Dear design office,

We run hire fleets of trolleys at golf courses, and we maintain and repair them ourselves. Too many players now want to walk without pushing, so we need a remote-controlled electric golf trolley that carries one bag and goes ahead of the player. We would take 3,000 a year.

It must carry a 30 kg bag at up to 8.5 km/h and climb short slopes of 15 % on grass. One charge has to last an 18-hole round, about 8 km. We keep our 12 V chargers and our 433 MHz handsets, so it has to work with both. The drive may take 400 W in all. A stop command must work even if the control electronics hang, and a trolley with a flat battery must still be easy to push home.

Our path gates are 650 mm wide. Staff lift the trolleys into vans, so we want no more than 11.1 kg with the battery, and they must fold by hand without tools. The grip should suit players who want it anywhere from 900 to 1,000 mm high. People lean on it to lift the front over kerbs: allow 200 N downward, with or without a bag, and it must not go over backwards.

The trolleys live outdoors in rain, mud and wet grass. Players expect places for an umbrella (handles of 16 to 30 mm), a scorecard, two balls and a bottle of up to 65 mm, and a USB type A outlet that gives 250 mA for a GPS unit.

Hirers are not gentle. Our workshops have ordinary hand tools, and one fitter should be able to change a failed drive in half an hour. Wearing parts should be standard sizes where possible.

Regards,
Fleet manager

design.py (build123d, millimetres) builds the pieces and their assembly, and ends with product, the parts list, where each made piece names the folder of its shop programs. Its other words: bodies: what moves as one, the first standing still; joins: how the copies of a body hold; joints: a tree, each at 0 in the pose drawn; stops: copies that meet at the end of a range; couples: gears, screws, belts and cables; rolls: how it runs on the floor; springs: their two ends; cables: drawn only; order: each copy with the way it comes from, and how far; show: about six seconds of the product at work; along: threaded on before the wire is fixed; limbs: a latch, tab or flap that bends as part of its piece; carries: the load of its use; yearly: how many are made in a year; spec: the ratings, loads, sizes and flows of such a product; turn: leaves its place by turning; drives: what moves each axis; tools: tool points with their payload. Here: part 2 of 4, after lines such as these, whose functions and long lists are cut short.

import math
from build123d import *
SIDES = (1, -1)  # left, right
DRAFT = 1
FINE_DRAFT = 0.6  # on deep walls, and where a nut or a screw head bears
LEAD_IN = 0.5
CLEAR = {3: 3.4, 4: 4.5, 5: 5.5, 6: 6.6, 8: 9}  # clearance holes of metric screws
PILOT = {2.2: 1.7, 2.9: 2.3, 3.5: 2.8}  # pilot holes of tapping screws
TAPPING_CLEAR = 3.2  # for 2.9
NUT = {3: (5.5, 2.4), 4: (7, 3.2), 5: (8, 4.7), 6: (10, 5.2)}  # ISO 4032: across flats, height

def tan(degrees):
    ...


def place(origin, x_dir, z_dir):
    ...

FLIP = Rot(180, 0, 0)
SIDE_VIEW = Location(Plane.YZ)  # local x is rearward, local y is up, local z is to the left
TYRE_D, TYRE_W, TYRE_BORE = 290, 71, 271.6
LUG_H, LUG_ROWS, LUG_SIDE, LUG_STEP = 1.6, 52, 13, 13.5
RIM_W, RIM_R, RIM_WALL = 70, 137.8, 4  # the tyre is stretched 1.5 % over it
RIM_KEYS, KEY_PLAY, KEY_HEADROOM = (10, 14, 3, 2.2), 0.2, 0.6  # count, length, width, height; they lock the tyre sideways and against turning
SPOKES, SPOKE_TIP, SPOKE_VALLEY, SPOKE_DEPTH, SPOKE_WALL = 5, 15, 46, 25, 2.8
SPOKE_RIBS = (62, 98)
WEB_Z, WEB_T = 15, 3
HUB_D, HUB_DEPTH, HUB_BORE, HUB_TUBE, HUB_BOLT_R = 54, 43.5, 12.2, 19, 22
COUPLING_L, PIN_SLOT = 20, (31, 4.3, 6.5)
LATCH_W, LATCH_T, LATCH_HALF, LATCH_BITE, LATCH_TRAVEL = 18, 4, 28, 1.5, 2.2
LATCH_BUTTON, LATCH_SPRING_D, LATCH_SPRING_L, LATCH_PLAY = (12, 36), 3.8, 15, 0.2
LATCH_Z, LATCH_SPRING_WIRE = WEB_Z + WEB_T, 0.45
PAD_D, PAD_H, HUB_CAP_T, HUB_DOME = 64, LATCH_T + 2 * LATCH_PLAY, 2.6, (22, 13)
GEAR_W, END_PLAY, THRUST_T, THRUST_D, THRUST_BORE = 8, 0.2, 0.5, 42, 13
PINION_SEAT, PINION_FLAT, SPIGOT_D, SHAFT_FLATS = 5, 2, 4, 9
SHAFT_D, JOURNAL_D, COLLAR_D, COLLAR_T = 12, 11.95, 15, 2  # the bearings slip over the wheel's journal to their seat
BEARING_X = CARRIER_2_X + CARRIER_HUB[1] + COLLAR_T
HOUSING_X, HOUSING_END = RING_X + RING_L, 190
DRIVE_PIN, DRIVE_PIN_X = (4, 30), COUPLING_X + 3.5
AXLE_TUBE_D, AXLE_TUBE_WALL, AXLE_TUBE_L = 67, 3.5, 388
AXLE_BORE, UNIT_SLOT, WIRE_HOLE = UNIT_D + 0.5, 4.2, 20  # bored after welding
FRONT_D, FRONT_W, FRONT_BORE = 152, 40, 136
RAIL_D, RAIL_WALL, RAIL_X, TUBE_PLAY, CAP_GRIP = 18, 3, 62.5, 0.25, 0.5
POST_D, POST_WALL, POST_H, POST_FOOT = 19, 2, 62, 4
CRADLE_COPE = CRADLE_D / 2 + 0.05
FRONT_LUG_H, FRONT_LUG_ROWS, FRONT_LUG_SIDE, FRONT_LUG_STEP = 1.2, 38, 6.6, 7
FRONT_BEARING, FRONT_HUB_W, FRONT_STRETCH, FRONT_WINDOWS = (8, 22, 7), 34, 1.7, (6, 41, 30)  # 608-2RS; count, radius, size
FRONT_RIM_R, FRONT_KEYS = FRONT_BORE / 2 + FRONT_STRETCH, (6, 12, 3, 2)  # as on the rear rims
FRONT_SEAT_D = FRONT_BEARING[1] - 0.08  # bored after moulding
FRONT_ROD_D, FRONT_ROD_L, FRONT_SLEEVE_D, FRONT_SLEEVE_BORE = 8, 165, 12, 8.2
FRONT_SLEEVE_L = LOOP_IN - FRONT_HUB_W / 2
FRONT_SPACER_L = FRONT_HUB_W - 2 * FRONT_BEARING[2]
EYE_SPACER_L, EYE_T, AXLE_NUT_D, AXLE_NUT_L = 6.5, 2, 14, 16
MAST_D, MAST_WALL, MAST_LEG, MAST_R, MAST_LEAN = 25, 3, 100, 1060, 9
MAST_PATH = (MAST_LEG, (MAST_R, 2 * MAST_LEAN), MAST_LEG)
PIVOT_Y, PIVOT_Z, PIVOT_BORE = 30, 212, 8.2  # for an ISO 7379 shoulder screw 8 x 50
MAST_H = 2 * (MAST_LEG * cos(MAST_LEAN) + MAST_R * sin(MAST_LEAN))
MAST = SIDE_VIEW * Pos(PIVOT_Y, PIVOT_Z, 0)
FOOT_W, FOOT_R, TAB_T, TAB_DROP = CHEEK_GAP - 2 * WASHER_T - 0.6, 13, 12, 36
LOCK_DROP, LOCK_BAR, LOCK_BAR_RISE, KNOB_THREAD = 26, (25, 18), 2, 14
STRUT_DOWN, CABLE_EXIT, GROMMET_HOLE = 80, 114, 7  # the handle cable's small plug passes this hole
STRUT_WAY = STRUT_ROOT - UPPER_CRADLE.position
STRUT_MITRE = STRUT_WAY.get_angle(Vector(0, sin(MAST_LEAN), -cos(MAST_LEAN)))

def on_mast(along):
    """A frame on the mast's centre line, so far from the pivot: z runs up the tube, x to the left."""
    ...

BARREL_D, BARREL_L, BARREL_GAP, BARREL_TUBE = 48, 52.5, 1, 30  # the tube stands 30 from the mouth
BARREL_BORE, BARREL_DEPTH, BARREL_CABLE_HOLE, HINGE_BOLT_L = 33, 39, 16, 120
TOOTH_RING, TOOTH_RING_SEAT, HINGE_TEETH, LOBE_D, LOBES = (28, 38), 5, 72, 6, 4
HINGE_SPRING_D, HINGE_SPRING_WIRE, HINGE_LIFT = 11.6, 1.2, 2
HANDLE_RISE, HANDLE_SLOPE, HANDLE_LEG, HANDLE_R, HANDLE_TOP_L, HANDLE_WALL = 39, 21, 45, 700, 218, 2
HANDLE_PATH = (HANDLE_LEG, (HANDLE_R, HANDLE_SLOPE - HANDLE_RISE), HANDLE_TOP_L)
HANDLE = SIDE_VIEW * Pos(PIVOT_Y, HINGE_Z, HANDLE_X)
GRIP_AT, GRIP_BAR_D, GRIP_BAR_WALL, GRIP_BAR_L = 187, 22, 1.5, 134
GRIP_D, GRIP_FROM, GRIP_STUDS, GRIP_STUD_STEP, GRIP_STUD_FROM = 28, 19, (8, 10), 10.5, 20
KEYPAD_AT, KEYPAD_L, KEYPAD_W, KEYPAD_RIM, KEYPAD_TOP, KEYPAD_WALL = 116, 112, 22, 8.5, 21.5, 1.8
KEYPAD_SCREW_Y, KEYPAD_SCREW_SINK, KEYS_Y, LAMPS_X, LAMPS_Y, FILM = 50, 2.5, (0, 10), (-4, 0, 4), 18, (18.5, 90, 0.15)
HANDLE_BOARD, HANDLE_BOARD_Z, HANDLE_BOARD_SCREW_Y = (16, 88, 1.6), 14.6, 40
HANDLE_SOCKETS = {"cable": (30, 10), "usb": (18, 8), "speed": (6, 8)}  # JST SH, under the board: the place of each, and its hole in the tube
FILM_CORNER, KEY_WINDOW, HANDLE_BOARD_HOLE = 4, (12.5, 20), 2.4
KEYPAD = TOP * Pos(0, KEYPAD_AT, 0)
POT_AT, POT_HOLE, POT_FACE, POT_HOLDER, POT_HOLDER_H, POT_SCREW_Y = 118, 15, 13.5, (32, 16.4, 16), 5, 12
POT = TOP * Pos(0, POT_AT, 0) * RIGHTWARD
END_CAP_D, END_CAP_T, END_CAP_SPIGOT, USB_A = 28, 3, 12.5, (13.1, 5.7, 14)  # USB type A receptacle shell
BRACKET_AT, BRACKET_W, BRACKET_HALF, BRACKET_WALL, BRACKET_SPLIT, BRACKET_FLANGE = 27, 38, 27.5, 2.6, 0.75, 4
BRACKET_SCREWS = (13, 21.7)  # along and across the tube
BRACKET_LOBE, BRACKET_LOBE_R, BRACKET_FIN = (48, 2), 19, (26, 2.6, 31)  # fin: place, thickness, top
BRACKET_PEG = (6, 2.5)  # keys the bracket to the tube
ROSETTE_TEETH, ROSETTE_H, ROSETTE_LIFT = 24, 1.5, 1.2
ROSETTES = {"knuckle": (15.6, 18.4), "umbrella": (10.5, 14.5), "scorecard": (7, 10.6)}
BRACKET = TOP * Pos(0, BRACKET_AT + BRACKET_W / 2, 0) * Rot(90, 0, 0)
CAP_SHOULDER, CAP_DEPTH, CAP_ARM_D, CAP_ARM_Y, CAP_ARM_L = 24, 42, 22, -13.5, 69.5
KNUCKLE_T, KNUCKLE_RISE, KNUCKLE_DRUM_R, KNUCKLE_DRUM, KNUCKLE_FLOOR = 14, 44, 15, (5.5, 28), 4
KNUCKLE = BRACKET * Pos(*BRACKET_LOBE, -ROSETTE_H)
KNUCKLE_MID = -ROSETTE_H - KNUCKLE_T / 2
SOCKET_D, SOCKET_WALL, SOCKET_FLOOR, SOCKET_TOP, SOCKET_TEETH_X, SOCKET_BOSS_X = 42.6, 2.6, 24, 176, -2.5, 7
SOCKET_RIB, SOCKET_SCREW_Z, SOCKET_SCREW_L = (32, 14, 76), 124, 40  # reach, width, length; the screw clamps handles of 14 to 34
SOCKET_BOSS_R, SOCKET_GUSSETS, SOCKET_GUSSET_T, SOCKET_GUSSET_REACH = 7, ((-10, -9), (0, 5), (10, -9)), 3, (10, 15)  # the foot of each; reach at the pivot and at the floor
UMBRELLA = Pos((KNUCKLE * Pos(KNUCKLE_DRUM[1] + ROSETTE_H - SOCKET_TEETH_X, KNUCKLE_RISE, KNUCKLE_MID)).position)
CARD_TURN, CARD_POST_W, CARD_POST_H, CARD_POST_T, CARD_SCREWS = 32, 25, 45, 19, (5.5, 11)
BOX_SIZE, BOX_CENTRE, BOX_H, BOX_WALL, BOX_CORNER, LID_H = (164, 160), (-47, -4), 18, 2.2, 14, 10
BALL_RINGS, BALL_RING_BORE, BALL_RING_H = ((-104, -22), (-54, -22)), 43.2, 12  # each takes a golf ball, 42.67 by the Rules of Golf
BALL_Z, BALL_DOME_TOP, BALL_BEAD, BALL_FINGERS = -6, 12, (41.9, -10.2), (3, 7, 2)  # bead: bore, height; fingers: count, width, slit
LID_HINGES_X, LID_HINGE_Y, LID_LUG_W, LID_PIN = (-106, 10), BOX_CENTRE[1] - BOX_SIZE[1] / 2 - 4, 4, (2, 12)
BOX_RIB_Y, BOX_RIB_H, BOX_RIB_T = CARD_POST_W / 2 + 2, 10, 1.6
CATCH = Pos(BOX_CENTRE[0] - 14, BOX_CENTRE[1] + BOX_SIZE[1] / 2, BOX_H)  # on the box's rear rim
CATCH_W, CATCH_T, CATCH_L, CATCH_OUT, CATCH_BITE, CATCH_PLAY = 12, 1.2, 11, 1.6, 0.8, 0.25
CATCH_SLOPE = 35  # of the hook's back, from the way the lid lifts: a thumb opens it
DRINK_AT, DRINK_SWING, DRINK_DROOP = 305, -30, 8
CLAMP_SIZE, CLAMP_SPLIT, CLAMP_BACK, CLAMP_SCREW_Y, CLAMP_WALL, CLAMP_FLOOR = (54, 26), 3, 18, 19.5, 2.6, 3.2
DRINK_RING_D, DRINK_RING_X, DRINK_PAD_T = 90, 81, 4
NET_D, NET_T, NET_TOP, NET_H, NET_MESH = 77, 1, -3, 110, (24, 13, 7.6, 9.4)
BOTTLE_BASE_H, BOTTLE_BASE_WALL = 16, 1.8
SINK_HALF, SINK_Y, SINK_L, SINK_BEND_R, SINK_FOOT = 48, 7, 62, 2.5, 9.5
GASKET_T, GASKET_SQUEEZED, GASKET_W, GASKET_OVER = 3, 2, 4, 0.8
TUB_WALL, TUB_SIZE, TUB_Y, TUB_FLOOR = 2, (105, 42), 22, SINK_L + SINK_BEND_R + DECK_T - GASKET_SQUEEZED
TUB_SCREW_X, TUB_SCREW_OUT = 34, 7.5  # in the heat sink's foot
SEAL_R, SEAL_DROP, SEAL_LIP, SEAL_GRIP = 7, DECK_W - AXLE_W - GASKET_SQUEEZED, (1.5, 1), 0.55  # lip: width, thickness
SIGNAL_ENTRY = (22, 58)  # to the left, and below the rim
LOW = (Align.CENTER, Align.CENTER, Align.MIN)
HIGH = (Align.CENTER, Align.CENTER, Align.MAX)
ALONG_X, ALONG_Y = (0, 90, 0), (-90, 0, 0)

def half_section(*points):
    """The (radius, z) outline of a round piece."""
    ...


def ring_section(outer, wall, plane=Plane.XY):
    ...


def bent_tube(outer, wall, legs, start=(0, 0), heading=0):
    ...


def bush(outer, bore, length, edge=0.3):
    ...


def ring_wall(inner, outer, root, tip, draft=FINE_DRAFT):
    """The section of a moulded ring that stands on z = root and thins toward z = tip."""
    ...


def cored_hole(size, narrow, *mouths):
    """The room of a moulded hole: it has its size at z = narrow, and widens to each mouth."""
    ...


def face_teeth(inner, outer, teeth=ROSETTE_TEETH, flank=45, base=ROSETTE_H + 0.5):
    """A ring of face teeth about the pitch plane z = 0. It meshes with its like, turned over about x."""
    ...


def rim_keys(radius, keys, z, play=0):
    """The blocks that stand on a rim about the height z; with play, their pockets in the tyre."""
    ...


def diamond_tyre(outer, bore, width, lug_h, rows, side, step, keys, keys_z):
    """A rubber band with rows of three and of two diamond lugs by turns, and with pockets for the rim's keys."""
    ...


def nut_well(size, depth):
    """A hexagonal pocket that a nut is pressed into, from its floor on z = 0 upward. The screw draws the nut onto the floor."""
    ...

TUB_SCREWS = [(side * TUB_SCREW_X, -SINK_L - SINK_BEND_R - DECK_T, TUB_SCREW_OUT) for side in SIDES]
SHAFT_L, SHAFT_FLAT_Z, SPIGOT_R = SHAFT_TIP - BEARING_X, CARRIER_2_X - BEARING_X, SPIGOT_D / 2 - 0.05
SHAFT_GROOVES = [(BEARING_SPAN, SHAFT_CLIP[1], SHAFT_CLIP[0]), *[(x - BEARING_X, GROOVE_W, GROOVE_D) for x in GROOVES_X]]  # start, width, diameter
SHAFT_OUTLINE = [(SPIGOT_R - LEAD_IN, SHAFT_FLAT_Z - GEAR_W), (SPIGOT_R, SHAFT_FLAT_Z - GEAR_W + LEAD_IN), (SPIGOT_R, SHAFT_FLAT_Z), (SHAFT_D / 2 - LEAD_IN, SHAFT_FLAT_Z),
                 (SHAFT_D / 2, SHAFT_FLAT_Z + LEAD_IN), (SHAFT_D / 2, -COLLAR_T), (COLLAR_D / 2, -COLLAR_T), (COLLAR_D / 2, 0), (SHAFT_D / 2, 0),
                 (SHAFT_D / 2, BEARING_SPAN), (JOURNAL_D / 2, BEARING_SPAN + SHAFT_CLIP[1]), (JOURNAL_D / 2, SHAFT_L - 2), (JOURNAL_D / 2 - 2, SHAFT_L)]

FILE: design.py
def make_output_shaft():
    with BuildPart() as shaft:
        revolve(half_section((0, SHAFT_OUTLINE[0][1]), *SHAFT_OUTLINE, (0, SHAFT_L)))
        for start, width, root in SHAFT_GROOVES:
            extrude(ring_section(2 * SHAFT_D, SHAFT_D - root / 2, Plane.XY.offset(start)), width, mode=Mode.SUBTRACT)
        with Locations(*[(side * (SHAFT_FLATS + SHAFT_D) / 2, 0, -COLLAR_T) for side in SIDES]):
            Box(SHAFT_D, 2 * SHAFT_D, 2 * GEAR_W, align=HIGH, mode=Mode.SUBTRACT)
        with Locations((0, 0, DRIVE_PIN_X - BEARING_X)):
            Cylinder(DRIVE_PIN[0] / 2 - 0.01, 2 * SHAFT_D, rotation=ALONG_X, mode=Mode.SUBTRACT)
    return shaft.part


def make_tube_cap():
    bore, depth = AXLE_BORE / 2, AXLE_TUBE_L / 2 - HOUSING_END - END_PLAY
    with BuildPart() as cap:
        revolve(half_section((SHAFT_D / 2 + 0.5, 1.5), (AXLE_TUBE_D / 2 - 0.5, 1.5), (AXLE_TUBE_D / 2, 1), (AXLE_TUBE_D / 2, 0), (bore + CAP_GRIP, 0), (bore + CAP_GRIP, 1 - depth),
                             (bore - 0.4, -depth), (bore - 1.5, -depth), (bore - 1.7, 0), (SHAFT_D / 2 + 0.5, 0)))
    return cap.part


# ======== Wheels
def spoke_star():
    with BuildSketch() as star:
        corners = []
        for spoke in range(SPOKES):
            turn = 90 + 360 * spoke / SPOKES
            corners += [Vector(RIM_R + 6, side * SPOKE_TIP).rotate(Axis.Z, turn) for side in (-1, 1)] + [Vector(SPOKE_VALLEY, 0).rotate(Axis.Z, turn + 180 / SPOKES)]
        Polygon(*corners, align=None)
        fillet(star.vertices().filter_by(lambda v: math.hypot(v.X, v.Y) < RIM_R / 2), 16)
    return star.sketch


def make_rear_wheel():
    star, hub_end = spoke_star(), WEB_Z - HUB_DEPTH
    with BuildPart() as wheel:
        with BuildSketch(Plane.XY.offset(WEB_Z), mode=Mode.PRIVATE) as web:
            add(star)
            Circle(RIM_R - RIM_WALL / 2, mode=Mode.INTERSECT)
        extrude(web.sketch, WEB_T, taper=5)
        extrude(web.sketch, -SPOKE_DEPTH, taper=FINE_DRAFT)
        with BuildSketch(Plane.XY.offset(WEB_Z - SPOKE_DEPTH)):  # the spokes are ribbed channels, open to the inside
            offset(star, -SPOKE_WALL + 0.4)
            Circle(RIM_R - RIM_WALL + 1, mode=Mode.INTERSECT)
            for radius in (HUB_D / 2 - 1.4, *SPOKE_RIBS):
                add(ring_section(2 * radius + 1.6, 1.6), mode=Mode.SUBTRACT)
            with PolarLocations((RIM_R + HUB_D / 2) / 2, SPOKES, 90):
                Rectangle(RIM_R - HUB_D / 2 + 3, 1.6, mode=Mode.SUBTRACT)
        extrude(amount=SPOKE_DEPTH, taper=FINE_DRAFT, mode=Mode.SUBTRACT)
        for edge in (-RIM_W / 2, RIM_W / 2):
            revolve(ring_wall(RIM_R - RIM_WALL, RIM_R, WEB_Z, edge))
        add(rim_keys(RIM_R, RIM_KEYS, WEB_Z))
        revolve(ring_wall(HUB_D / 2 - 3, HUB_D / 2 + 0.4, WEB_Z, hub_end))
        revolve(ring_wall(0, HUB_TUBE / 2, WEB_Z, hub_end))
        with Locations(*[(0, side * HUB_BOLT_R, WEB_Z) for side in SIDES]):
            Cone(4.6, 5.1, HUB_DEPTH, align=HIGH)
        with BuildSketch(Plane.XY.offset(WEB_Z)):
            with PolarLocations(HUB_D / 4 + 3.5, 6, 30):
                Rectangle(HUB_D / 2 - 9.5, 2.4)
        extrude(amount=-HUB_DEPTH + 2, taper=FINE_DRAFT)
        with BuildSketch(Plane.XY.offset(LATCH_Z)):  # a pad that guides the latch and carries the cap
            Circle(PAD_D / 2)
        extrude(amount=PAD_H, taper=DRAFT)
        with BuildSketch(Plane.XY.offset(LATCH_Z)):
            Circle(PAD_D / 2 - 2.2)
            Rectangle(2 * PAD_D, LATCH_W + 2 * LATCH_PLAY + 4.4, mode=Mode.SUBTRACT)
            with GridLocations(0, 2 * HUB_BOLT_R, 1, 2):
                Circle(5, mode=Mode.SUBTRACT)
            Rectangle(2 * LATCH_HALF, LATCH_W + 2 * LATCH_PLAY)
            Rectangle(PAD_D, LATCH_BUTTON[0] + 2 * LATCH_PLAY, align=(Align.MIN, Align.CENTER))
        extrude(amount=PAD_H, taper=-FINE_DRAFT, mode=Mode.SUBTRACT)
        add(cored_hole(HUB_BORE, WEB_Z, hub_end, LATCH_Z + 1), mode=Mode.SUBTRACT)
        with GridLocations(0, 2 * HUB_BOLT_R, 1, 2):
            add(cored_hole(CLEAR[5], WEB_Z, hub_end, RIM_W / 2), mode=Mode.SUBTRACT)
    return wheel.part


def make_rear_tyre():
    return diamond_tyre(TYRE_D, TYRE_BORE, TYRE_W, LUG_H, LUG_ROWS, LUG_SIDE, LUG_STEP, RIM_KEYS, WEB_Z)


def make_hub_coupling():
    length, width, depth = PIN_SLOT
    outer, lean = HUB_D / 2, COUPLING_L * tan(DRAFT)
    with BuildPart() as coupling:
        revolve(half_section((0, 0), (outer - lean - 1, 0), (outer - lean, 1), (outer, COUPLING_L), (outer - 2.6, COUPLING_L), (outer - 2.6 - lean, 3), (0, 3)))
        revolve(ring_wall(0, HUB_TUBE / 2, 3, COUPLING_L))
        with Locations(*[(0, side * HUB_BOLT_R, 3) for side in SIDES]):
            Cone(4.8, 4.6, COUPLING_L - 3, align=LOW)
        with BuildSketch(Plane.XY.offset(3)):
            SlotOverall(length + 6, width + 6)
        extrude(amount=depth, taper=DRAFT)
        with BuildSketch():  # the drive pin turns it both ways
            RectangleRounded(length, width, 1)
        extrude(amount=depth, taper=FINE_DRAFT, mode=Mode.SUBTRACT)
        add(cored_hole(HUB_BORE, 3, 0, COUPLING_L), mode=Mode.SUBTRACT)
        Cone(HUB_BORE / 2 + 1, HUB_BORE / 2 - 1, 2, align=LOW, mode=Mode.SUBTRACT)
        with GridLocations(0, 2 * HUB_BOLT_R, 1, 2):
            add(cored_hole(CLEAR[5], 3, 0, COUPLING_L), mode=Mode.SUBTRACT)
    return coupling.part


def make_wheel_latch():
    tail = LATCH_TRAVEL - LATCH_HALF
    with BuildPart() as latch:
        with BuildSketch():
            with Locations((tail, 0)):
                Rectangle(LATCH_HALF - tail, LATCH_W, align=(Align.MIN, Align.CENTER))
            RectangleRounded(LATCH_BUTTON[1], LATCH_BUTTON[0], 3, align=(Align.MIN, Align.CENTER))
        extrude(amount=LATCH_T, taper=FINE_DRAFT)
        with BuildSketch():
            with Locations((-LATCH_HALF, 0)):
                Rectangle(LATCH_SPRING_L, LATCH_SPRING_D + 0.4, align=(Align.MIN, Align.CENTER))
            with Locations((LATCH_BITE - HUB_BORE / 2, 0)):  # its end lies in the shaft's groove until the button is pressed
                SlotOverall(HUB_BORE + LATCH_TRAVEL / 2, HUB_BORE, align=(Align.MIN, Align.CENTER))
        extrude(amount=LATCH_T, taper=-FINE_DRAFT, mode=Mode.SUBTRACT)
    return latch.part


def make_latch_spring():
    with BuildPart() as spring:
        extrude(ring_section(LATCH_SPRING_D, LATCH_SPRING_WIRE), LATCH_SPRING_L)
    return spring.part


def make_hub_cap():
    dome, high = HUB_DOME[0] / 2, HUB_DOME[1]
    with BuildPart() as cap:
        revolve(half_section((0, high), (dome - 2.5, high), (dome - 0.5, high - 2), (dome, HUB_CAP_T), (PAD_D / 2 - 1.5, HUB_CAP_T), (PAD_D / 2, 1), (PAD_D / 2, 0),
                             (dome - 2, 0), (dome - 2.5, high - 3), (dome - 3.5, high - 2), (0, high - 2)))
        with GridLocations(0, 2 * HUB_BOLT_R, 1, 2):
            Cylinder(CLEAR[5] / 2, 4 * HUB_CAP_T, mode=Mode.SUBTRACT)
    return cap.part


def make_front_wheel(stock=0):
    """stock: what the mould leaves on the floor and wall of each bearing seat."""
    rim, (count, radius, size) = FRONT_RIM_R, FRONT_WINDOWS
    seat = FRONT_SEAT_D / 2
    with BuildPart() as wheel:
        Cylinder(rim - 1, 3)
        for side in SIDES:
            revolve(ring_wall(rim - 3.4, rim, 0, side * (FRONT_W - 1) / 2))
            revolve(ring_wall(0, seat + 3, 0, side * FRONT_HUB_W / 2))
        add(rim_keys(rim, FRONT_KEYS, 0))
        with BuildSketch():
            with PolarLocations((rim + seat) / 2, count):
                Rectangle(rim - seat - 3, 2.4)
        extrude(amount=FRONT_HUB_W / 2 - 5, both=True, taper=DRAFT)
        with PolarLocations(radius, count, 180 / count):
            Cylinder(size / 2, 4, mode=Mode.SUBTRACT)
        for side in SIDES:
            floor, mouth = side * (FRONT_SPACER_L / 2 + stock), side * FRONT_HUB_W / 2
            revolve(half_section((0, 0), (seat - 1.4, 0), (seat - 1.2, floor), (seat - stock, floor), (seat - stock / 2, mouth - side * LEAD_IN), (seat + LEAD_IN - stock, mouth), (0, mouth)),
                    mode=Mode.SUBTRACT)
    return wheel.part


def make_front_tyre():
    return diamond_tyre(FRONT_D, FRONT_BORE, FRONT_W, FRONT_LUG_H, FRONT_LUG_ROWS, FRONT_LUG_SIDE, FRONT_LUG_STEP, FRONT_KEYS, 0)


AXLE_SLEEVE, HUB_SPACER = (FRONT_SLEEVE_D, FRONT_SLEEVE_BORE, FRONT_SLEEVE_L), (FRONT_SLEEVE_D, FRONT_SLEEVE_BORE, FRONT_SPACER_L)
EYE_SPACER, AXLE_NUT = (AXLE_NUT_D, FRONT_SLEEVE_BORE, EYE_SPACER_L), (AXLE_NUT_D, FRONT_ROD_D, AXLE_NUT_L)


def make_axle_sleeve():
    return bush(*AXLE_SLEEVE)


def make_hub_spacer():
    return bush(*HUB_SPACER)


def make_eye_spacer():
    return bush(*EYE_SPACER)


def make_axle_nut():  # M8
    return bush(*AXLE_NUT)


# ======== Mast, hinge and handle
def mast_foot_outline():
    with BuildSketch() as outline:
        Circle(FOOT_R)
        with Locations((FOOT_R, 0)):
            Rectangle(TAB_T, TAB_DROP, align=(Align.MAX, Align.MAX))
        fillet(outline.vertices().group_by(Axis.Y)[0], 1)
    return outline.sketch


def make_mast_foot():
    with BuildPart() as foot:
        extrude(mast_foot_outline(), FOOT_W / 2, both=True)
        Hole(PIVOT_BORE / 2)
        with BuildSketch(Plane.YZ):  # open below, so that the slackened bolt swings out
            with Locations((-TAB_DROP, 0)):
                SlotCenterToCenter(2 * (TAB_DROP - LOCK_DROP), CLEAR[8])
        extrude(amount=2 * FOOT_R, mode=Mode.SUBTRACT)
    return foot.part


MAST_CABLE_HOLE = (MAST.inverse() * on_mast(CABLE_EXIT)).position


def make_mast_tube():
    with BuildPart() as mast:
        add(bent_tube(MAST_D, MAST_WALL, MAST_PATH, heading=90 - MAST_LEAN))
        Cylinder(FOOT_R, 2 * MAST_D, mode=Mode.SUBTRACT)
        with Locations((0, MAST_H, 0)):
            Cylinder(BARREL_D / 2, 2 * MAST_D, mode=Mode.SUBTRACT)
        with Locations(MAST_CABLE_HOLE):
            Cylinder(GROMMET_HOLE / 2, MAST_D, align=LOW, mode=Mode.SUBTRACT)
    return mast.part


def make_cradle_strut():
    with BuildPart() as strut:
        extrude(ring_section(POST_D, POST_WALL, Plane.YZ.offset(1)), STRUT_WAY.length)
        Cylinder(CRADLE_COPE, 2 * POST_D, mode=Mode.SUBTRACT)
        with Locations(Pos(STRUT_WAY.length, 0, 0) * Rot(0, 0, -STRUT_MITRE)):
            Cylinder(MAST_D / 2, 2 * STRUT_DOWN, rotation=ALONG_X, mode=Mode.SUBTRACT)
    return strut.part


RING_SEAT_R = TOOTH_RING[1] / 2 + 0.1
BARREL_OUTSIDE = [(BARREL_D / 2 - 1, -BARREL_L), (BARREL_D / 2, 1 - BARREL_L), (BARREL_D / 2, -LEAD_IN), (BARREL_D / 2 - LEAD_IN, 0)]
BARREL_INSIDE = [(RING_SEAT_R + LEAD_IN, 0), (RING_SEAT_R, -LEAD_IN), (RING_SEAT_R, -TOOTH_RING_SEAT), (BARREL_BORE / 2, -TOOTH_RING_SEAT), (BARREL_BORE / 2, -BARREL_DEPTH)]
HINGE_BOLT_SINK, HINGE_BORE = 17.9, 8.2


def hinge_barrel(bolt_hole):
    with BuildPart() as barrel:
        revolve(half_section((bolt_hole / 2, -BARREL_L), *BARREL_OUTSIDE, *BARREL_INSIDE, (bolt_hole / 2, -BARREL_DEPTH)))
        with PolarLocations(TOOTH_RING[1] / 2 - 1, LOBES, 45):  # key the toothed ring
            Cylinder(LOBE_D / 2 + 0.1, TOOTH_RING_SEAT, align=HIGH, mode=Mode.SUBTRACT)
        with Locations((0, 0, -BARREL_TUBE)):
            Cylinder(BARREL_CABLE_HOLE / 2, BARREL_D, rotation=ALONG_X, align=LOW, mode=Mode.SUBTRACT)
    return barrel.part


def make_mast_barrel():
    with BuildPart() as barrel:
        add(hinge_barrel(8))  # M8
        with Locations((0, 0, -BARREL_L)):
            Cone(HINGE_BOLT_SINK / 2, 0, HINGE_BOLT_SINK / 2, align=LOW, mode=Mode.SUBTRACT)
    return barrel.part


def make_handle_barrel():
    return hinge_barrel(HINGE_BORE)


def make_toothed_ring():
    base = TOOTH_RING_SEAT + BARREL_GAP / 2
    with BuildPart() as ring:
        add(face_teeth(TOOTH_RING[0] / 2, TOOTH_RING[1] / 2, HINGE_TEETH, 20, base))
        with Locations((0, 0, -base)):
            with PolarLocations(TOOTH_RING[1] / 2 - 1, LOBES, 45):
                Cone(LOBE_D / 2, LOBE_D / 2 - 0.1, base - 1.6, align=LOW)
    return ring.part


def make_hinge_spring():  # parts the teeth when the knob is slackened
    with BuildPart() as spring:
        extrude(ring_section(HINGE_SPRING_D, HINGE_SPRING_WIRE), 2 * BARREL_DEPTH + BARREL_GAP)
    return spring.part


HANDLE_HOLES = [*[(KEYPAD * Pos(0, side * KEYPAD_SCREW_Y, 0), PILOT[2.9]) for side in SIDES], *[(KEYPAD * Pos(0, y, 0), hole) for y, hole in HANDLE_SOCKETS.values()],
                *[(POT * Pos(side * POT_SCREW_Y, 0, 0), PILOT[2.9]) for side in SIDES], (POT, POT_HOLE),
                (BRACKET * Pos(0, 0, BRACKET_W / 2) * Rot(*ALONG_X), BRACKET_PEG[0] + 0.2)]


def make_handle_tube():
    with BuildPart() as handle:
        add(bent_tube(MAST_D, HANDLE_WALL, HANDLE_PATH, heading=HANDLE_RISE))
        Cylinder(BARREL_D / 2, 2 * MAST_D, mode=Mode.SUBTRACT)
        for at, hole in HANDLE_HOLES:
            with Locations(HANDLE.inverse() * at):
                Cylinder(hole / 2, MAST_D, align=LOW, mode=Mode.SUBTRACT)
    return handle.part


def make_grip_bar():
    with BuildPart() as bar:
        extrude(ring_section(GRIP_BAR_D, GRIP_BAR_WALL, Plane.YZ), GRIP_BAR_L)
        Cylinder(MAST_D / 2, 2 * GRIP_BAR_D, mode=Mode.SUBTRACT)
    return bar.part


def make_grip():
    length, bore = GRIP_BAR_L - GRIP_FROM, GRIP_BAR_D / 2 - 0.3
    with BuildPart() as grip:
        revolve(half_section((bore + 0.6, 0), (GRIP_D / 2, 0), (GRIP_D / 2, length + 2), (GRIP_D / 2 - 1, length + 3), (0, length + 3), (0, length), (bore, length), (bore, 0.6)))
        with Locations(*[(0, 0, GRIP_STUD_FROM + row * GRIP_STUD_STEP) for row in range(GRIP_STUDS[0])]):
            with PolarLocations(GRIP_D / 2 - 0.5, GRIP_STUDS[1], 180 / GRIP_STUDS[1]):
                Cone(2.8, 1, 1.8, rotation=ALONG_X, align=LOW)
    return grip.part


def keypad_room():
    with BuildPart() as room:
        with BuildSketch(Plane.XY.offset(KEYPAD_RIM)):
            RectangleRounded(KEYPAD_W - 2 * KEYPAD_WALL, KEYPAD_L - 2 * KEYPAD_WALL, 6 - KEYPAD_WALL)
        extrude(amount=KEYPAD_TOP - KEYPAD_RIM - KEYPAD_WALL, taper=DRAFT)
    return room.part


def make_keypad_housing():
    ceiling = KEYPAD_TOP - KEYPAD_WALL
    with BuildPart() as housing:
        with BuildSketch(Plane.XY.offset(KEYPAD_RIM)):
            RectangleRounded(KEYPAD_W, KEYPAD_L, 6)
        extrude(amount=KEYPAD_TOP - KEYPAD_RIM, taper=DRAFT)
        fillet(housing.edges().group_by(Axis.Z)[-1], 1.2)
        add(keypad_room(), mode=Mode.SUBTRACT)
        with Locations(*[(0, side * KEYPAD_SCREW_Y, ceiling) for side in SIDES]):
            Cone(3, 3.1, ceiling - KEYPAD_RIM, align=HIGH)
            Cone(4.5, 4.7, 3, align=HIGH)
        with Locations(*[(0, side * HANDLE_BOARD_SCREW_Y, ceiling) for side in SIDES]):
            Cone(2.3, 2.4, ceiling - HANDLE_BOARD_Z - HANDLE_BOARD[2], align=HIGH)
            add(cored_hole(PILOT[2.2] - 0.05, 0, -5, KEYPAD_WALL), mode=Mode.SUBTRACT)
        Cylinder(MAST_D / 2, 2 * KEYPAD_L, rotation=ALONG_Y, mode=Mode.SUBTRACT)
        with Locations((0, 0, KEYPAD_TOP)):
            with GridLocations(0, 2 * KEYPAD_SCREW_Y, 1, 2):
                add(cored_hole(6, -KEYPAD_SCREW_SINK, 0), mode=Mode.SUBTRACT)
                add(cored_hole(TAPPING_CLEAR, KEYPAD_RIM - KEYPAD_TOP, 0), mode=Mode.SUBTRACT)
            with Locations(*[(x, LAMPS_Y) for x in LAMPS_X]):
                Hole(1.1, 2 * KEYPAD_WALL)
        with BuildSketch(Plane.XY.offset(ceiling)):  # here the film is free to bend onto the keys
            with Locations((0, sum(KEYS_Y) / 2)):
                RectangleRounded(*KEY_WINDOW, 3)
        extrude(amount=KEYPAD_WALL, taper=-DRAFT, mode=Mode.SUBTRACT)
    return housing.part


def make_keypad_film():
    with BuildPart() as film:
        with BuildSketch():
            RectangleRounded(FILM[0], FILM[1], FILM_CORNER)
        extrude(amount=FILM[2])
    return film.part


def make_handle_board():
    with BuildPart() as board:
        with BuildSketch():
            Rectangle(*HANDLE_BOARD[:2])
            with GridLocations(0, 2 * HANDLE_BOARD_SCREW_Y, 1, 2):
                Circle(HANDLE_BOARD_HOLE / 2, mode=Mode.SUBTRACT)
        extrude(amount=HANDLE_BOARD[2])
    return board.part


def make_pot_holder():
    length, width, top = POT_HOLDER
    with BuildPart() as holder:
        with BuildSketch(Plane.XY.offset(top - POT_HOLDER_H)):
            RectangleRounded(length, width, 4)
        extrude(amount=POT_HOLDER_H, taper=DRAFT)
        Cylinder(MAST_D / 2, 2 * length, rotation=ALONG_X, mode=Mode.SUBTRACT)
        Cone(7.1, 6.9, POT_FACE, align=LOW, mode=Mode.SUBTRACT)
        with Locations((0, 0, top)):
            Hole(3.6)
            with GridLocations(2 * POT_SCREW_Y, 0, 2, 1):
                Hole(TAPPING_CLEAR / 2)
    return holder.part


def make_end_cap():
    bore, (wide, high, deep) = MAST_D / 2 - HANDLE_WALL, USB_A
    with BuildPart() as cap:
        revolve(half_section((0, END_CAP_T), (END_CAP_D / 2 - 1.5, END_CAP_T), (END_CAP_D / 2, END_CAP_T - 1.5), (END_CAP_D / 2, 0), (bore + CAP_GRIP, 0), (bore + CAP_GRIP - 0.2, -9),
                             (bore - 0.3, -END_CAP_SPIGOT), (bore - 1.7, -END_CAP_SPIGOT), (bore - 1.9, 0), (0, 0)))
        with BuildSketch():  # a sleeve grips the socket, and its floor takes the plug's push
            RectangleRounded(wide + 2.8, high + 2.8, 1.4)
        extrude(amount=-END_CAP_SPIGOT, taper=FINE_DRAFT)
        with BuildSketch(Plane.XY.offset(END_CAP_T - deep)):
            Rectangle(wide - 0.6, high - 0.6)
        extrude(amount=deep, taper=-FINE_DRAFT, mode=Mode.SUBTRACT)
        Box(wide - 3, high - 2.4, 3 * END_CAP_SPIGOT, mode=Mode.SUBTRACT)
    return cap.part

# ======== Accessories
def make_bracket():
    lobe_x, lobe_y = BRACKET_LOBE
    inner, outer = ROSETTES["knuckle"]
    with BuildSketch() as outline:
        with BuildLine():
            nose = CenterArc(BRACKET_LOBE, BRACKET_LOBE_R, -82, 160)
            Polyline(nose @ 1, (16, BRACKET_HALF), (BRACKET_SPLIT - 1, BRACKET_HALF), (BRACKET_SPLIT - 1, -BRACKET_HALF), (12, -BRACKET_HALF))
            RadiusArc((12, -BRACKET_HALF), nose @ 0, 120)
        make_face()
    with BuildPart() as bracket:
        extrude(outline.sketch, BRACKET_W, dir=(0, 0, 1), taper=FINE_DRAFT)
        fillet(bracket.edges().group_by(Axis.Z)[-1], 2.5)
        with BuildSketch():
            with Locations((BRACKET_FIN[0], BRACKET_FIN[2])):
                Rectangle(BRACKET_FIN[1], BRACKET_FIN[2] / 4, align=(Align.CENTER, Align.MAX))
        extrude(amount=BRACKET_W - 4, taper=FINE_DRAFT)
        with BuildSketch():
            offset(outline.sketch, -BRACKET_WALL)
            Rectangle(2 * (BRACKET_SPLIT + BRACKET_FLANGE), 3 * BRACKET_HALF, mode=Mode.SUBTRACT)
            Circle(MAST_D / 2 + 3, mode=Mode.SUBTRACT)
            with GridLocations(0, 2 * BRACKET_SCREWS[1] - NUT[3][0] - 2.1, 1, 2):  # ribs that keep the nuts from turning
                Rectangle(2 * (BRACKET_SPLIT + BRACKET_FLANGE + NUT[3][1]), 1.2, mode=Mode.SUBTRACT)
            with Locations(BRACKET_LOBE):
                Circle(outer, mode=Mode.SUBTRACT)
                Circle(inner)
                with PolarLocations(inner / 2, 4, 45):  # ribs carry the bolt's pull to the teeth
                    Rectangle(inner + 1, 1.2, mode=Mode.SUBTRACT)
        extrude(amount=BRACKET_W - BRACKET_WALL, taper=FINE_DRAFT, mode=Mode.SUBTRACT)
        with Locations(Pos(lobe_x, lobe_y, -ROSETTE_H) * FLIP):
            add(face_teeth(inner, outer))
        with Locations((lobe_x, lobe_y, BRACKET_W - 1)):
            Cone(5.6, 6, BRACKET_W - 1, align=HIGH)
            Cone(8, 8.2, 8, align=HIGH)
        with Locations((lobe_x, lobe_y, BRACKET_W)):
            Cone(5.4, 5.6, 6, align=HIGH, mode=Mode.SUBTRACT)
            add(cored_hole(CLEAR[6], -6, -BRACKET_W), mode=Mode.SUBTRACT)
        split(bisect_by=Plane.YZ.offset(BRACKET_SPLIT))
        Cylinder(MAST_D / 2, 3 * BRACKET_W, mode=Mode.SUBTRACT)
        with Locations((MAST_D / 2 - BRACKET_PEG[1], 0, BRACKET_W / 2)):
            Cone(BRACKET_PEG[0] / 2 - 0.1, BRACKET_PEG[0] / 2, BRACKET_PEG[1] + 0.5, rotation=ALONG_X, align=LOW)
        with Locations(Plane.YZ.offset(BRACKET_SPLIT).shift_origin((BRACKET_SPLIT, 0, BRACKET_W / 2))):
            with GridLocations(2 * BRACKET_SCREWS[1], 2 * BRACKET_SCREWS[0], 2, 2):
                Cylinder(CLEAR[3] / 2, 2 * BRACKET_FLANGE + 2, mode=Mode.SUBTRACT)
    return bracket.part


def cap_body(wall=0):
    """The clamp cap's outside, or with a wall the room in it."""
    lean = tan(FINE_DRAFT)
    rows = ((BRACKET_SPLIT, BRACKET_HALF), (CAP_SHOULDER - wall / 2, BRACKET_HALF - CAP_SHOULDER * lean), (CAP_DEPTH - wall, 4 + wall * 0.9))
    with BuildPart() as body:
        for z, top in rows:
            bottom = -BRACKET_HALF + z * lean
            with BuildSketch(Plane.XY.offset(z)):
                with Locations((0, (top + bottom) / 2)):
                    RectangleRounded(BRACKET_W - 2 * z * lean - 2 * wall, top - bottom - 2 * wall, 4 - wall)
        loft(ruled=True)
    return body.part


CAP_NUT_Z = CAP_ARM_L - 3.5


def make_bracket_cap():
    corners = [(sx * BRACKET_SCREWS[0], sy * BRACKET_SCREWS[1]) for sx in SIDES for sy in SIDES]
    with BuildPart() as room:
        add(cap_body(BRACKET_WALL))
        with Locations(*corners):
            Cone(5.3, 5.8, CAP_DEPTH, align=LOW, mode=Mode.SUBTRACT)
        with Locations((0, CAP_ARM_Y, CAP_SHOULDER)):
            Cone(8.6, 8.1, CAP_NUT_Z - 4 - CAP_SHOULDER, align=LOW)
    with BuildPart() as cap:
        add(cap_body())
        with Locations((0, CAP_ARM_Y, CAP_ARM_L)):
            Cone(CAP_ARM_D / 2 + 0.4, CAP_ARM_D / 2, CAP_ARM_L - CAP_DEPTH + 1, align=HIGH)
        with Locations((0, CAP_ARM_Y, CAP_ARM_L + ROSETTE_H)):
            add(face_teeth(*ROSETTES["scorecard"]))
        add(room.part, mode=Mode.SUBTRACT)
        with Locations(Pos(0, CAP_ARM_Y, CAP_NUT_Z) * FLIP):
            add(nut_well(6, 5), mode=Mode.SUBTRACT)
            Cylinder(CLEAR[6] / 2, 10, mode=Mode.SUBTRACT)
        with Locations(*[(x, y, BRACKET_SPLIT + BRACKET_FLANGE) for x, y in corners]):
            Cone(3, 3.45, CAP_DEPTH, align=LOW, mode=Mode.SUBTRACT)
            Cylinder(CLEAR[3] / 2, 3 * BRACKET_FLANGE, mode=Mode.SUBTRACT)
        Cylinder(MAST_D / 2, 2 * BRACKET_W, rotation=ALONG_X, mode=Mode.SUBTRACT)
    return cap.part


KNUCKLE_AXIS = Pos(0, KNUCKLE_RISE, KNUCKLE_MID) * SIDE_VIEW  # the umbrella's pivot


def make_knuckle():
    near, far = KNUCKLE_DRUM
    with BuildSketch(Plane.XY.offset(KNUCKLE_MID)) as outline:
        Circle(BRACKET_LOBE_R)
        Polygon((-10, 12), (16, 4), (far - 2, 24), (far - 2, 35), (near + 2, 35), align=None)
    with BuildPart() as knuckle:
        extrude(outline.sketch, KNUCKLE_T / 2, both=True, taper=DRAFT)
        with BuildSketch(Plane.XY.offset(KNUCKLE_MID - KNUCKLE_T / 2)):
            Polygon((-5, 14), (15, 8), (far - 4.8, 24.5), (far - 4.8, 28), (near, 28), align=None)
            Circle(BRACKET_LOBE_R - 0.4, mode=Mode.SUBTRACT)
            Circle(BRACKET_LOBE_R - 3)
        extrude(amount=KNUCKLE_T - KNUCKLE_FLOOR, taper=DRAFT, mode=Mode.SUBTRACT)
        add(face_teeth(*ROSETTES["knuckle"]))
        with Locations(Pos(0, 0, -ROSETTE_H - KNUCKLE_FLOOR) * FLIP):
            Cone(8, 7.8, 4, align=LOW)
            add(nut_well(6, 5), mode=Mode.SUBTRACT)
            Cylinder(CLEAR[6] / 2, 3 * KNUCKLE_FLOOR, mode=Mode.SUBTRACT)
        with Locations(KNUCKLE_AXIS * Pos(0, 0, near)):
            Cylinder(KNUCKLE_DRUM_R, far - near, align=LOW)
        with Locations(KNUCKLE_AXIS * Pos(0, 0, far - KNUCKLE_FLOOR) * FLIP):
            Cone(KNUCKLE_DRUM_R - 3.4, KNUCKLE_DRUM_R - 2.8, far, align=LOW, mode=Mode.SUBTRACT)
            Cone(8, 7.8, 4, align=LOW)
            add(nut_well(6, 5), mode=Mode.SUBTRACT)
            Cylinder(CLEAR[6] / 2, 3 * KNUCKLE_FLOOR, mode=Mode.SUBTRACT)
        with Locations(KNUCKLE_AXIS * Pos(0, 0, far + ROSETTE_H)):
            add(face_teeth(*ROSETTES["umbrella"]))
    return knuckle.part


def umbrella_room():
    """The bore, and the hollow of the rib that carries the clamp screw."""
    reach, width, length = SOCKET_RIB
    top, depth = SOCKET_D / 2 - SOCKET_WALL, SOCKET_TOP - SOCKET_FLOOR - 3
    with BuildPart() as room:
        with Locations((0, 0, SOCKET_TOP)):
            Cone(top - depth * tan(FINE_DRAFT), top, depth, align=HIGH)
        with BuildSketch(Plane.XY.offset(SOCKET_TOP)):
            Rectangle(reach - 4.2, width - 2 * SOCKET_WALL, align=(Align.MIN, Align.CENTER))
        extrude(amount=SOCKET_WALL - length, taper=FINE_DRAFT)
        with Locations((-SOCKET_D / 4, 0, SOCKET_FLOOR)):  # drain
            Cone(1.9, 2, 4, align=LOW)
    return room.part


def make_umbrella_socket():
    reach, width, length = SOCKET_RIB
    face = SOCKET_TEETH_X + ROSETTE_H
    with BuildPart() as socket:
        with Locations((0, 0, SOCKET_TOP)):
            Cone(SOCKET_D / 2 - (SOCKET_TOP - SOCKET_FLOOR) * tan(FINE_DRAFT), SOCKET_D / 2, SOCKET_TOP - SOCKET_FLOOR, align=HIGH)
        with BuildSketch(Plane.XZ):  # the floor's draft
            Polygon((0, SOCKET_FLOOR), (SOCKET_D, SOCKET_FLOOR + 0.8), (0, 0), (-SOCKET_D, SOCKET_FLOOR + 0.8), align=None)
        extrude(amount=SOCKET_D, both=True, mode=Mode.SUBTRACT)
        with BuildSketch(Plane.YZ):
            with Locations((0, SOCKET_TOP)):
                Rectangle(width + 1, length, align=(Align.CENTER, Align.MAX))
        extrude(amount=reach, taper=DRAFT)
        with BuildSketch(Plane.YZ, mode=Mode.PRIVATE) as lug:
            Circle(KNUCKLE_DRUM_R)
            Rectangle(2 * KNUCKLE_DRUM_R - 2, SOCKET_FLOOR + 1, align=(Align.CENTER, Align.MIN))
        extrude(lug.sketch, 3.4, taper=DRAFT)
        extrude(lug.sketch, face, taper=DRAFT)
        with BuildSketch(Plane.YZ):
            Circle(SOCKET_BOSS_R)
        extrude(amount=SOCKET_BOSS_X, taper=DRAFT)
        with BuildPart():  # gussets carry the wind on the umbrella
            with BuildSketch(Plane.YZ):
                for y, foot in SOCKET_GUSSETS:
                    with Locations((y, foot)):
                        Rectangle(SOCKET_GUSSET_T, SOCKET_FLOOR + 1 - foot, align=(Align.CENTER, Align.MIN))
            extrude(amount=SOCKET_GUSSET_REACH[1], taper=DRAFT)
            with BuildSketch(Plane.XZ):
                Polygon((0, -KNUCKLE_DRUM_R), (SOCKET_GUSSET_REACH[0], 0), (SOCKET_GUSSET_REACH[1], SOCKET_FLOOR + 1), (0, SOCKET_FLOOR + 1), align=None)
            extrude(amount=SOCKET_D, both=True, mode=Mode.INTERSECT)
        with BuildSketch(Plane.YZ.offset(SOCKET_BOSS_X)):  # the knob's seat
            Circle(SOCKET_BOSS_R)
        extrude(amount=SOCKET_GUSSET_REACH[1], taper=-DRAFT, mode=Mode.SUBTRACT)
        with Locations(UMBRELLA.inverse() * KNUCKLE * KNUCKLE_AXIS * Pos(0, 0, KNUCKLE_DRUM[1] + ROSETTE_H) * FLIP):
            add(face_teeth(*ROSETTES["umbrella"]))
        Cylinder(CLEAR[6] / 2, 4 * SOCKET_BOSS_X, rotation=ALONG_X, mode=Mode.SUBTRACT)
        add(umbrella_room(), mode=Mode.SUBTRACT)
        with Locations((reach, 0, SOCKET_SCREW_Z)):
            Cone(6.5, 6.3, 3, rotation=ALONG_X, align=LOW)
            Cylinder(3.5, 14, rotation=ALONG_X, mode=Mode.SUBTRACT)  # for an M6 insert
    return socket.part


def make_scorecard_post():
    with BuildSketch(Plane.XY.offset(CARD_POST_T)) as outline:
        Circle(CARD_POST_W / 2)
        Rectangle(CARD_POST_W, CARD_POST_H, align=(Align.CENTER, Align.MIN))
    with BuildPart() as post:
        extrude(outline.sketch, ROSETTE_H - CARD_POST_T, taper=FINE_DRAFT)
        extrude(offset(outline.sketch, -3, mode=Mode.PRIVATE), ROSETTE_H + 3 - CARD_POST_T, taper=FINE_DRAFT, mode=Mode.SUBTRACT)
        revolve(ring_wall(0, 6, ROSETTE_H + 1, CARD_POST_T))
        with Locations(Rot(0, 0, -CARD_TURN) * FLIP):
            add(face_teeth(*ROSETTES["scorecard"]))
        add(cored_hole(CLEAR[6], 0, CARD_POST_T), mode=Mode.SUBTRACT)
        with Locations(*[(side * CARD_SCREWS[0], CARD_POST_H, CARD_SCREWS[1]) for side in SIDES]):
            Cylinder(CLEAR[4] / 2, 10, rotation=ALONG_Y, mode=Mode.SUBTRACT)
    return post.part


def scorecard_shell(way, height, edge, wall=0):
    """A shallow pan that narrows from the box's rim, downward (way -1) or upward; with a wall, the room in it."""
    with BuildPart() as pan:
        with BuildSketch(Plane.XY.offset(BOX_H)):
            with Locations(BOX_CENTRE):
                RectangleRounded(BOX_SIZE[0] - 2 * wall, BOX_SIZE[1] - 2 * wall, BOX_CORNER - wall)
        with BuildSketch(Plane.XY.offset(BOX_H + way * (height - wall))):
            with Locations(BOX_CENTRE):
                RectangleRounded(BOX_SIZE[0] - 2 * wall - 1.2, BOX_SIZE[1] - 2 * wall - 1.2, BOX_CORNER - wall - 0.6)
        loft(ruled=True)
        fillet(pan.faces().sort_by(Axis.Z)[-1 if way > 0 else 0].edges(), edge - wall)
    return pan.part


def lid_lugs(way, places):
    with BuildPart() as lugs:
        for x in places:
            with BuildSketch(Plane.YZ.offset(x)):
                with Locations((LID_HINGE_Y, BOX_H)):
                    Circle(3)
                    Polygon((0, 0), (4.8, 0), (4.8, way * 5.5), (-1.5, way * 2.6), align=None)
            extrude(amount=LID_LUG_W / 2, both=True)
    return lugs.part


def box_ribs():
    """Under the floor, to each side of the post; they carry a writing hand."""
    (left, right), (front, rear) = [[middle + side * (size / 2 - 6) for side in SIDES] for middle, size in zip(BOX_CENTRE, BOX_SIZE)]
    with BuildPart() as ribs:
        with BuildSketch(Plane.XY.offset(1)):
            with Locations(*[((left + right) / 2, side * BOX_RIB_Y) for side in SIDES]):
                Rectangle(left - right, BOX_RIB_T)
            with Locations((0, (front + rear) / 2)):
                Rectangle(BOX_RIB_T, front - rear)
            Rectangle(2 * BOX_RIB_T, 2 * BOX_RIB_Y - BOX_RIB_T, mode=Mode.SUBTRACT)
            with Locations(*BALL_RINGS):
                Circle(BALL_RING_BORE / 2 + BOX_WALL / 2, mode=Mode.SUBTRACT)
        extrude(amount=-1 - BOX_RIB_H, taper=FINE_DRAFT)
        with BuildSketch(Plane.YZ):
            Polygon((rear, 1), (rear, 0), (-BOX_RIB_Y - 1, -BOX_RIB_H), (BOX_RIB_Y + 1, -BOX_RIB_H), (front, 0), (front, 1), align=None)
        extrude(amount=BOX_SIZE[0], both=True, mode=Mode.INTERSECT)
        with BuildSketch(Plane.XZ):
            Polygon((right, 1), (right, 0), (right / 2, -BOX_RIB_H), (CARD_SCREWS[1], -BOX_RIB_H), (left, 0), (left, 1), align=None)
        extrude(amount=BOX_SIZE[1], both=True, mode=Mode.INTERSECT)
    return ribs.part


FINGER_TURNS = [Rot(0, 0, 90 + 360 * k / BALL_FINGERS[0]) for k in range(BALL_FINGERS[0])]


def ball_cup(wall=0):
    """The room of a golf ball, open at the top for the thumb that pushes it out; with a wall, the lump round it."""
    radius, lean = BALL_RING_BORE / 2 + wall, (BALL_Z + BALL_RING_H) * tan(DRAFT) * (-1 if wall else 1)
    top = math.sqrt(radius ** 2 - (BALL_DOME_TOP - BALL_Z) ** 2)
    with BuildPart() as cup:
        with BuildSketch(Plane.XZ):
            with BuildLine():
                if wall:
                    Polyline((radius - wall / 4, BOX_WALL), (radius, 0), (radius + 2 * lean, -BALL_RING_H), (0, -BALL_RING_H), (0, BALL_DOME_TOP), (top, BALL_DOME_TOP))
                    RadiusArc((top, BALL_DOME_TOP), (radius - wall / 4, BOX_WALL), radius)
                else:
                    Polyline((radius, BALL_Z), (radius + lean, -BALL_RING_H), (0, -BALL_RING_H), (0, BALL_DOME_TOP), (top, BALL_DOME_TOP))
                    RadiusArc((top, BALL_DOME_TOP), (radius, BALL_Z), radius)
            make_face()
        revolve()
    return cup.part


def bead_windows():
    """The rooms of the cores that reach through a cup's dome to its beads."""
    crest, z = BALL_BEAD[0] / 2, BALL_BEAD[1]
    with BuildPart() as window:
        with BuildSketch(Plane.XY.offset(z)):
            with Locations((BALL_RING_BORE / 2, 0)):
                Rectangle(BALL_RING_BORE / 2 - crest + 1.5, BALL_FINGERS[1] - 2, align=(Align.MAX, Align.CENTER))
        extrude(amount=BALL_DOME_TOP - z, taper=-FINE_DRAFT)
        split(bisect_by=Plane((crest, 0, z + 0.3), z_dir=(-1, 0, 1)))
    with BuildPart() as windows:
        with Locations(*FINGER_TURNS):
            add(window.part)
    return windows.part


def ball_fingers():
    """A bead on each finger lies past the ball's widest line."""
    crest, z = BALL_BEAD[0] / 2, BALL_BEAD[1]
    root = BALL_RING_BORE / 2 + 0.5
    with BuildPart() as beads:
        for turn in FINGER_TURNS:
            with BuildSketch(Plane(turn * Plane.XZ.location)):
                Polygon((root, z + 0.3 + root - crest), (crest, z + 0.3), (crest + 0.02, z - 0.2), (root, -BALL_RING_H), align=None)
            extrude(amount=BALL_FINGERS[1] / 2 - 1, both=True)
    return beads.part


def finger_slits():
    _, width, slit = BALL_FINGERS
    with BuildPart() as slits:
        with BuildSketch():
            with Locations(*FINGER_TURNS):
                with Locations(*[(BALL_RING_BORE / 2, side * (width + slit) / 2) for side in SIDES]):
                    Rectangle(4 * BOX_WALL, slit)
        extrude(amount=-BALL_RING_H, taper=-FINE_DRAFT)
    return slits.part


def make_scorecard_box():
    with BuildPart() as box:
        add(scorecard_shell(-1, BOX_H, 5))
        add(lid_lugs(-1, [x + side * (LID_LUG_W + 0.25) for x in LID_HINGES_X for side in SIDES]))
        add(box_ribs())
        with BuildSketch(Plane(CATCH)):  # the lid's catch hooks under this block
            Rectangle(CATCH_W - 2, 2 * CATCH_OUT)
        extrude(amount=CATCH_PLAY - CATCH_L, taper=FINE_DRAFT)
        add(scorecard_shell(-1, BOX_H, 5, BOX_WALL), mode=Mode.SUBTRACT)
        with Locations(*BALL_RINGS):
            add(ball_cup(BOX_WALL))
            add(ball_cup(), mode=Mode.SUBTRACT)
            add(finger_slits(), mode=Mode.SUBTRACT)
            add(ball_fingers())
            add(bead_windows(), mode=Mode.SUBTRACT)
        with BuildSketch():  # a curved rib behind the front edge
            SlotArc(RadiusArc((-84, -66), (-12, -66), -80), 2, mode=Mode.ADD)
        extrude(amount=-3, taper=5)
        with GridLocations(0, 2 * CARD_SCREWS[0], 1, 2):
            Cylinder(CLEAR[4] / 2, 4 * BOX_WALL, mode=Mode.SUBTRACT)
        with Locations((0, LID_HINGE_Y, BOX_H)):
            Cylinder(LID_PIN[0] / 2 - 0.02, 2 * BOX_SIZE[0], rotation=ALONG_X, mode=Mode.SUBTRACT)
    return box.part


CATCH_FACE = CATCH_OUT + CATCH_PLAY
CATCH_TIP = CATCH_OUT - CATCH_L * tan(FINE_DRAFT) - CATCH_BITE
HOOK_Z = -CATCH_L - CATCH_BITE / tan(CATCH_SLOPE)  # of its tip
HOOK_ROOT = (CATCH_FACE - 0.2, HOOK_Z + (CATCH_FACE - 0.2 - CATCH_TIP) / tan(CATCH_SLOPE))


def catch_window():
    """The room of the core that reaches through the thumb tab to the hook."""
    with BuildPart() as window:
        with BuildSketch(Plane(CATCH).offset(HOOK_Z)):
            with Locations((0, CATCH_FACE + CATCH_L * tan(FINE_DRAFT) - 0.2)):
                Rectangle(CATCH_W, CATCH_FACE - CATCH_TIP, align=(Align.CENTER, Align.MAX))
        extrude(amount=BOX_WALL + 1 - HOOK_Z, taper=-FINE_DRAFT)
        split(bisect_by=Plane(CATCH * Pos(0, CATCH_TIP, HOOK_Z) * Rot(90 - CATCH_SLOPE, 0, 0)))
    return window.part


def make_scorecard_lid():
    with BuildPart() as lid:
        add(scorecard_shell(1, LID_H, 4))
        add(lid_lugs(1, LID_HINGES_X))
        with BuildSketch(Plane(CATCH)):  # thumb tab
            RectangleRounded(2 * CATCH_W, CATCH_W + 2, 4)
        extrude(amount=BOX_WALL, taper=5)
        with BuildSketch(Plane(CATCH * SIDE_VIEW)):  # the catch, with a ramp to each side of its hook
            back, end = CATCH_FACE + CATCH_T, HOOK_Z - 3.5
            Polygon((CATCH_FACE, 0), HOOK_ROOT, (CATCH_TIP, HOOK_Z), (CATCH_TIP + 0.05, HOOK_Z - 0.5), (CATCH_FACE + 0.2, end), (back - 0.2, end), (back + 0.1, 0), align=None)
        extrude(amount=CATCH_W / 2, both=True)
        add(catch_window(), mode=Mode.SUBTRACT)
        add(scorecard_shell(1, LID_H, 4, BOX_WALL), mode=Mode.SUBTRACT)
        with Locations((0, LID_HINGE_Y, BOX_H)):
            Cylinder(LID_PIN[0] / 2 + 0.1, 2 * BOX_SIZE[0], rotation=ALONG_X, mode=Mode.SUBTRACT)
    return lid.part


MAST_IN_CLAMP = Rot(0, DRINK_DROOP, 0)


def make_drink_clamp():
    with BuildPart() as clamp:
        with BuildSketch(Plane.YZ.offset(CLAMP_SPLIT)):
            RectangleRounded(*CLAMP_SIZE, 4)
        extrude(amount=CLAMP_BACK - CLAMP_SPLIT, taper=DRAFT)
        with BuildSketch(Plane.YZ.offset(CLAMP_SPLIT)):
            RectangleRounded(CLAMP_SIZE[0] - 2 * CLAMP_WALL, CLAMP_SIZE[1] - 2 * CLAMP_WALL, 4 - CLAMP_WALL)
            with GridLocations(CLAMP_SIZE[0] / 2 - 2, 0, 2, 1):
                Rectangle(CLAMP_WALL - 0.6, CLAMP_SIZE[1], mode=Mode.SUBTRACT)
        extrude(amount=CLAMP_BACK - CLAMP_SPLIT - CLAMP_FLOOR, taper=DRAFT, mode=Mode.SUBTRACT)
        with Locations(MAST_IN_CLAMP):
            Cylinder(MAST_D / 2 + 0.02, 3 * CLAMP_SIZE[1], mode=Mode.SUBTRACT)
        with GridLocations(0, 2 * CLAMP_SCREW_Y, 1, 2):
            Cylinder(CLEAR[5] / 2, 3 * CLAMP_BACK, rotation=ALONG_X, mode=Mode.SUBTRACT)
    return clamp.part


DRINK_PAD_X = DRINK_RING_X - CLAMP_BACK


def make_drink_ring():
    outer, net, pocket = DRINK_RING_D / 2, NET_D / 2, CLAMP_SCREW_Y + NUT[5][0] / 2 - 0.9
    with BuildPart() as ring:
        with BuildSketch():
            with Locations((DRINK_PAD_X, 0)):
                RectangleRounded(DRINK_PAD_X - 25, CLAMP_SIZE[0], 2, align=(Align.MAX, Align.CENTER))
        extrude(amount=11, both=True, taper=FINE_DRAFT)
        with BuildSketch():
            with Locations(*[(DRINK_PAD_X - DRINK_PAD_T, side * (pocket / 2 + 1.2)) for side in SIDES]):  # their outer walls hold the nuts
                RectangleRounded(DRINK_PAD_X, pocket, 0.3, align=(Align.MAX, Align.CENTER))
        extrude(amount=12, both=True, taper=-FINE_DRAFT, mode=Mode.SUBTRACT)
        revolve(half_section((0, -14), (net + 2.6, -14), (net + 2.9, -2.6), (outer - 0.1, -2.6), (outer, 0), (outer - 0.2, 12), (0, 12)))
        revolve(half_section((0, -14), (net + 0.2, -14), (net, 0), (outer - 3, 0), (outer - 2.8, 12), (0, 12)), mode=Mode.SUBTRACT)
        with Locations(*[(DRINK_PAD_X, side * CLAMP_SCREW_Y, 0) for side in SIDES]):
            Cylinder(CLEAR[5] / 2, 3 * DRINK_PAD_T, rotation=ALONG_X, mode=Mode.SUBTRACT)
    return ring.part


NET_SEAM, NET_HEM = 0.5, 18  # degrees of the butted seam; plain cloth above the first row


def net_holes():
    """The (degrees from the seam, depth below the top) of each diamond."""
    round_count, rows = NET_MESH[:2]
    row_step = (NET_H - 2 * NET_HEM) / (rows - 1)
    return [(360 * (k + 0.5 + row % 2 / 2) / round_count, NET_HEM + row * row_step) for row in range(rows) for k in range(round_count - row % 2)]


def make_drink_net():
    wide, high = NET_MESH[2:]
    with BuildPart() as diamond:
        for radius in (NET_D / 2 - 3 * NET_T, NET_D / 2 + NET_T):
            with BuildSketch(Plane.YZ.offset(radius)):
                Polygon((wide * radius / NET_D, 0), (0, high / 2), (-wide * radius / NET_D, 0), (0, -high / 2), align=None)
        loft(ruled=True)
    with BuildPart() as net:
        with BuildSketch(Plane.XZ.rotated((0, 0, NET_SEAM / 2))):
            with Locations((NET_D / 2, 0)):
                Rectangle(NET_T, NET_H, align=(Align.MAX, Align.MAX))
        revolve(revolution_arc=360 - NET_SEAM)
        with Locations(*[Location((0, 0, -depth), (0, 0, angle)) for angle, depth in net_holes()]):
            add(diamond.part, mode=Mode.SUBTRACT)
    return net.part


def make_bottle_base():
    inner, wall = NET_D / 2, BOTTLE_BASE_WALL
    with BuildPart() as base:
        revolve(half_section((0, -wall), (inner, -wall), (inner + wall, 0), (inner + wall + 0.2, BOTTLE_BASE_H - wall), (inner + 0.2, BOTTLE_BASE_H - wall), (inner, 0), (0, 0)))
        with PolarLocations(inner / 2, 3):  # drains
            Cylinder(3, 3 * wall, mode=Mode.SUBTRACT)
    return base.part


# ======== Controller and battery tray
def tub_body(wall=0):
    """The controller box's outside, or with a wall the room in it."""
    with BuildPart() as body:
        with BuildSketch():
            RectangleRounded(TUB_SIZE[0] - 2 * wall, TUB_SIZE[1] - 2 * wall, 4 - wall)
        extrude(amount=wall - TUB_WALL - TUB_FLOOR, taper=DRAFT)
    return body.part


def in_tub_wall(turn, half):
    """A frame in the middle of a wall's rim: z points out of the box and y up the wall."""
    return Rot(0, 0, turn) * Pos(0, half - TUB_WALL / 2, 0) * Rot(-DRAFT, 0, 0) * place((0, 0, 0), (-1, 0, 0), (0, 1, 0))


REAR_NOTCH, SIDE_NOTCH = in_tub_wall(0, TUB_SIZE[1] / 2), in_tub_wall(90, TUB_SIZE[0] / 2)  # motor leads; supply leads
SIGNAL_GROMMET = REAR_NOTCH * Pos(-SIGNAL_ENTRY[0], -SIGNAL_ENTRY[1], TUB_WALL / 2)
TUB_SCREW_SEATS = [(x, SINK_Y + TUB_SCREW_OUT - TUB_Y, -TUB_FLOOR - TUB_WALL) for x, _, _ in TUB_SCREWS]


def notch_outline(more=0, above=0):
    radius, lean = SEAL_R + more, (SEAL_DROP + above) * tan(2 * DRAFT)
    with BuildSketch() as outline:
        with BuildLine():
            Polyline((-radius, -SEAL_DROP), (-radius - lean, above), (radius + lean, above), (radius, -SEAL_DROP))
            CenterArc((0, -SEAL_DROP), radius, 180, 180)
        make_face()
    return outline.sketch


def tub_notches():
    with BuildPart() as notch:
        extrude(notch_outline(above=1), TUB_WALL, both=True)
    with BuildPart() as notches:
        with Locations(REAR_NOTCH, SIDE_NOTCH):
            add(notch.part)
    return notches.part


def make_controller_box():
    with BuildPart() as tub:
        add(tub_body())
        add(tub_body(TUB_WALL), mode=Mode.SUBTRACT)
        add(tub_notches(), mode=Mode.SUBTRACT)
        with Locations(SIGNAL_GROMMET.position):
            Cylinder(GROMMET_HOLE / 2, 3 * TUB_WALL, rotation=ALONG_Y, mode=Mode.SUBTRACT)
        with Locations(*TUB_SCREW_SEATS):
            Cylinder(TAPPING_CLEAR / 2, 3 * TUB_WALL, mode=Mode.SUBTRACT)
        with Locations((0, 5 - TUB_SIZE[1] / 2, -TUB_FLOOR)):  # weep hole for dew, under the heat sink's bend
            Cylinder(1, 3 * TUB_WALL, mode=Mode.SUBTRACT)
    return tub.part


GASKET_SIZE, GASKET_CORNER = [size + 2 * GASKET_OVER for size in TUB_SIZE], 5


def make_box_gasket():  # cellular EPDM, stuck under the deck; the box's rim squeezes it by a third
    with BuildPart() as gasket:
        with BuildSketch():
            RectangleRounded(*GASKET_SIZE, GASKET_CORNER)
            RectangleRounded(*[size - 2 * GASKET_W for size in GASKET_SIZE], GASKET_CORNER - GASKET_W, mode=Mode.SUBTRACT)
        extrude(amount=GASKET_T)
    return gasket.part
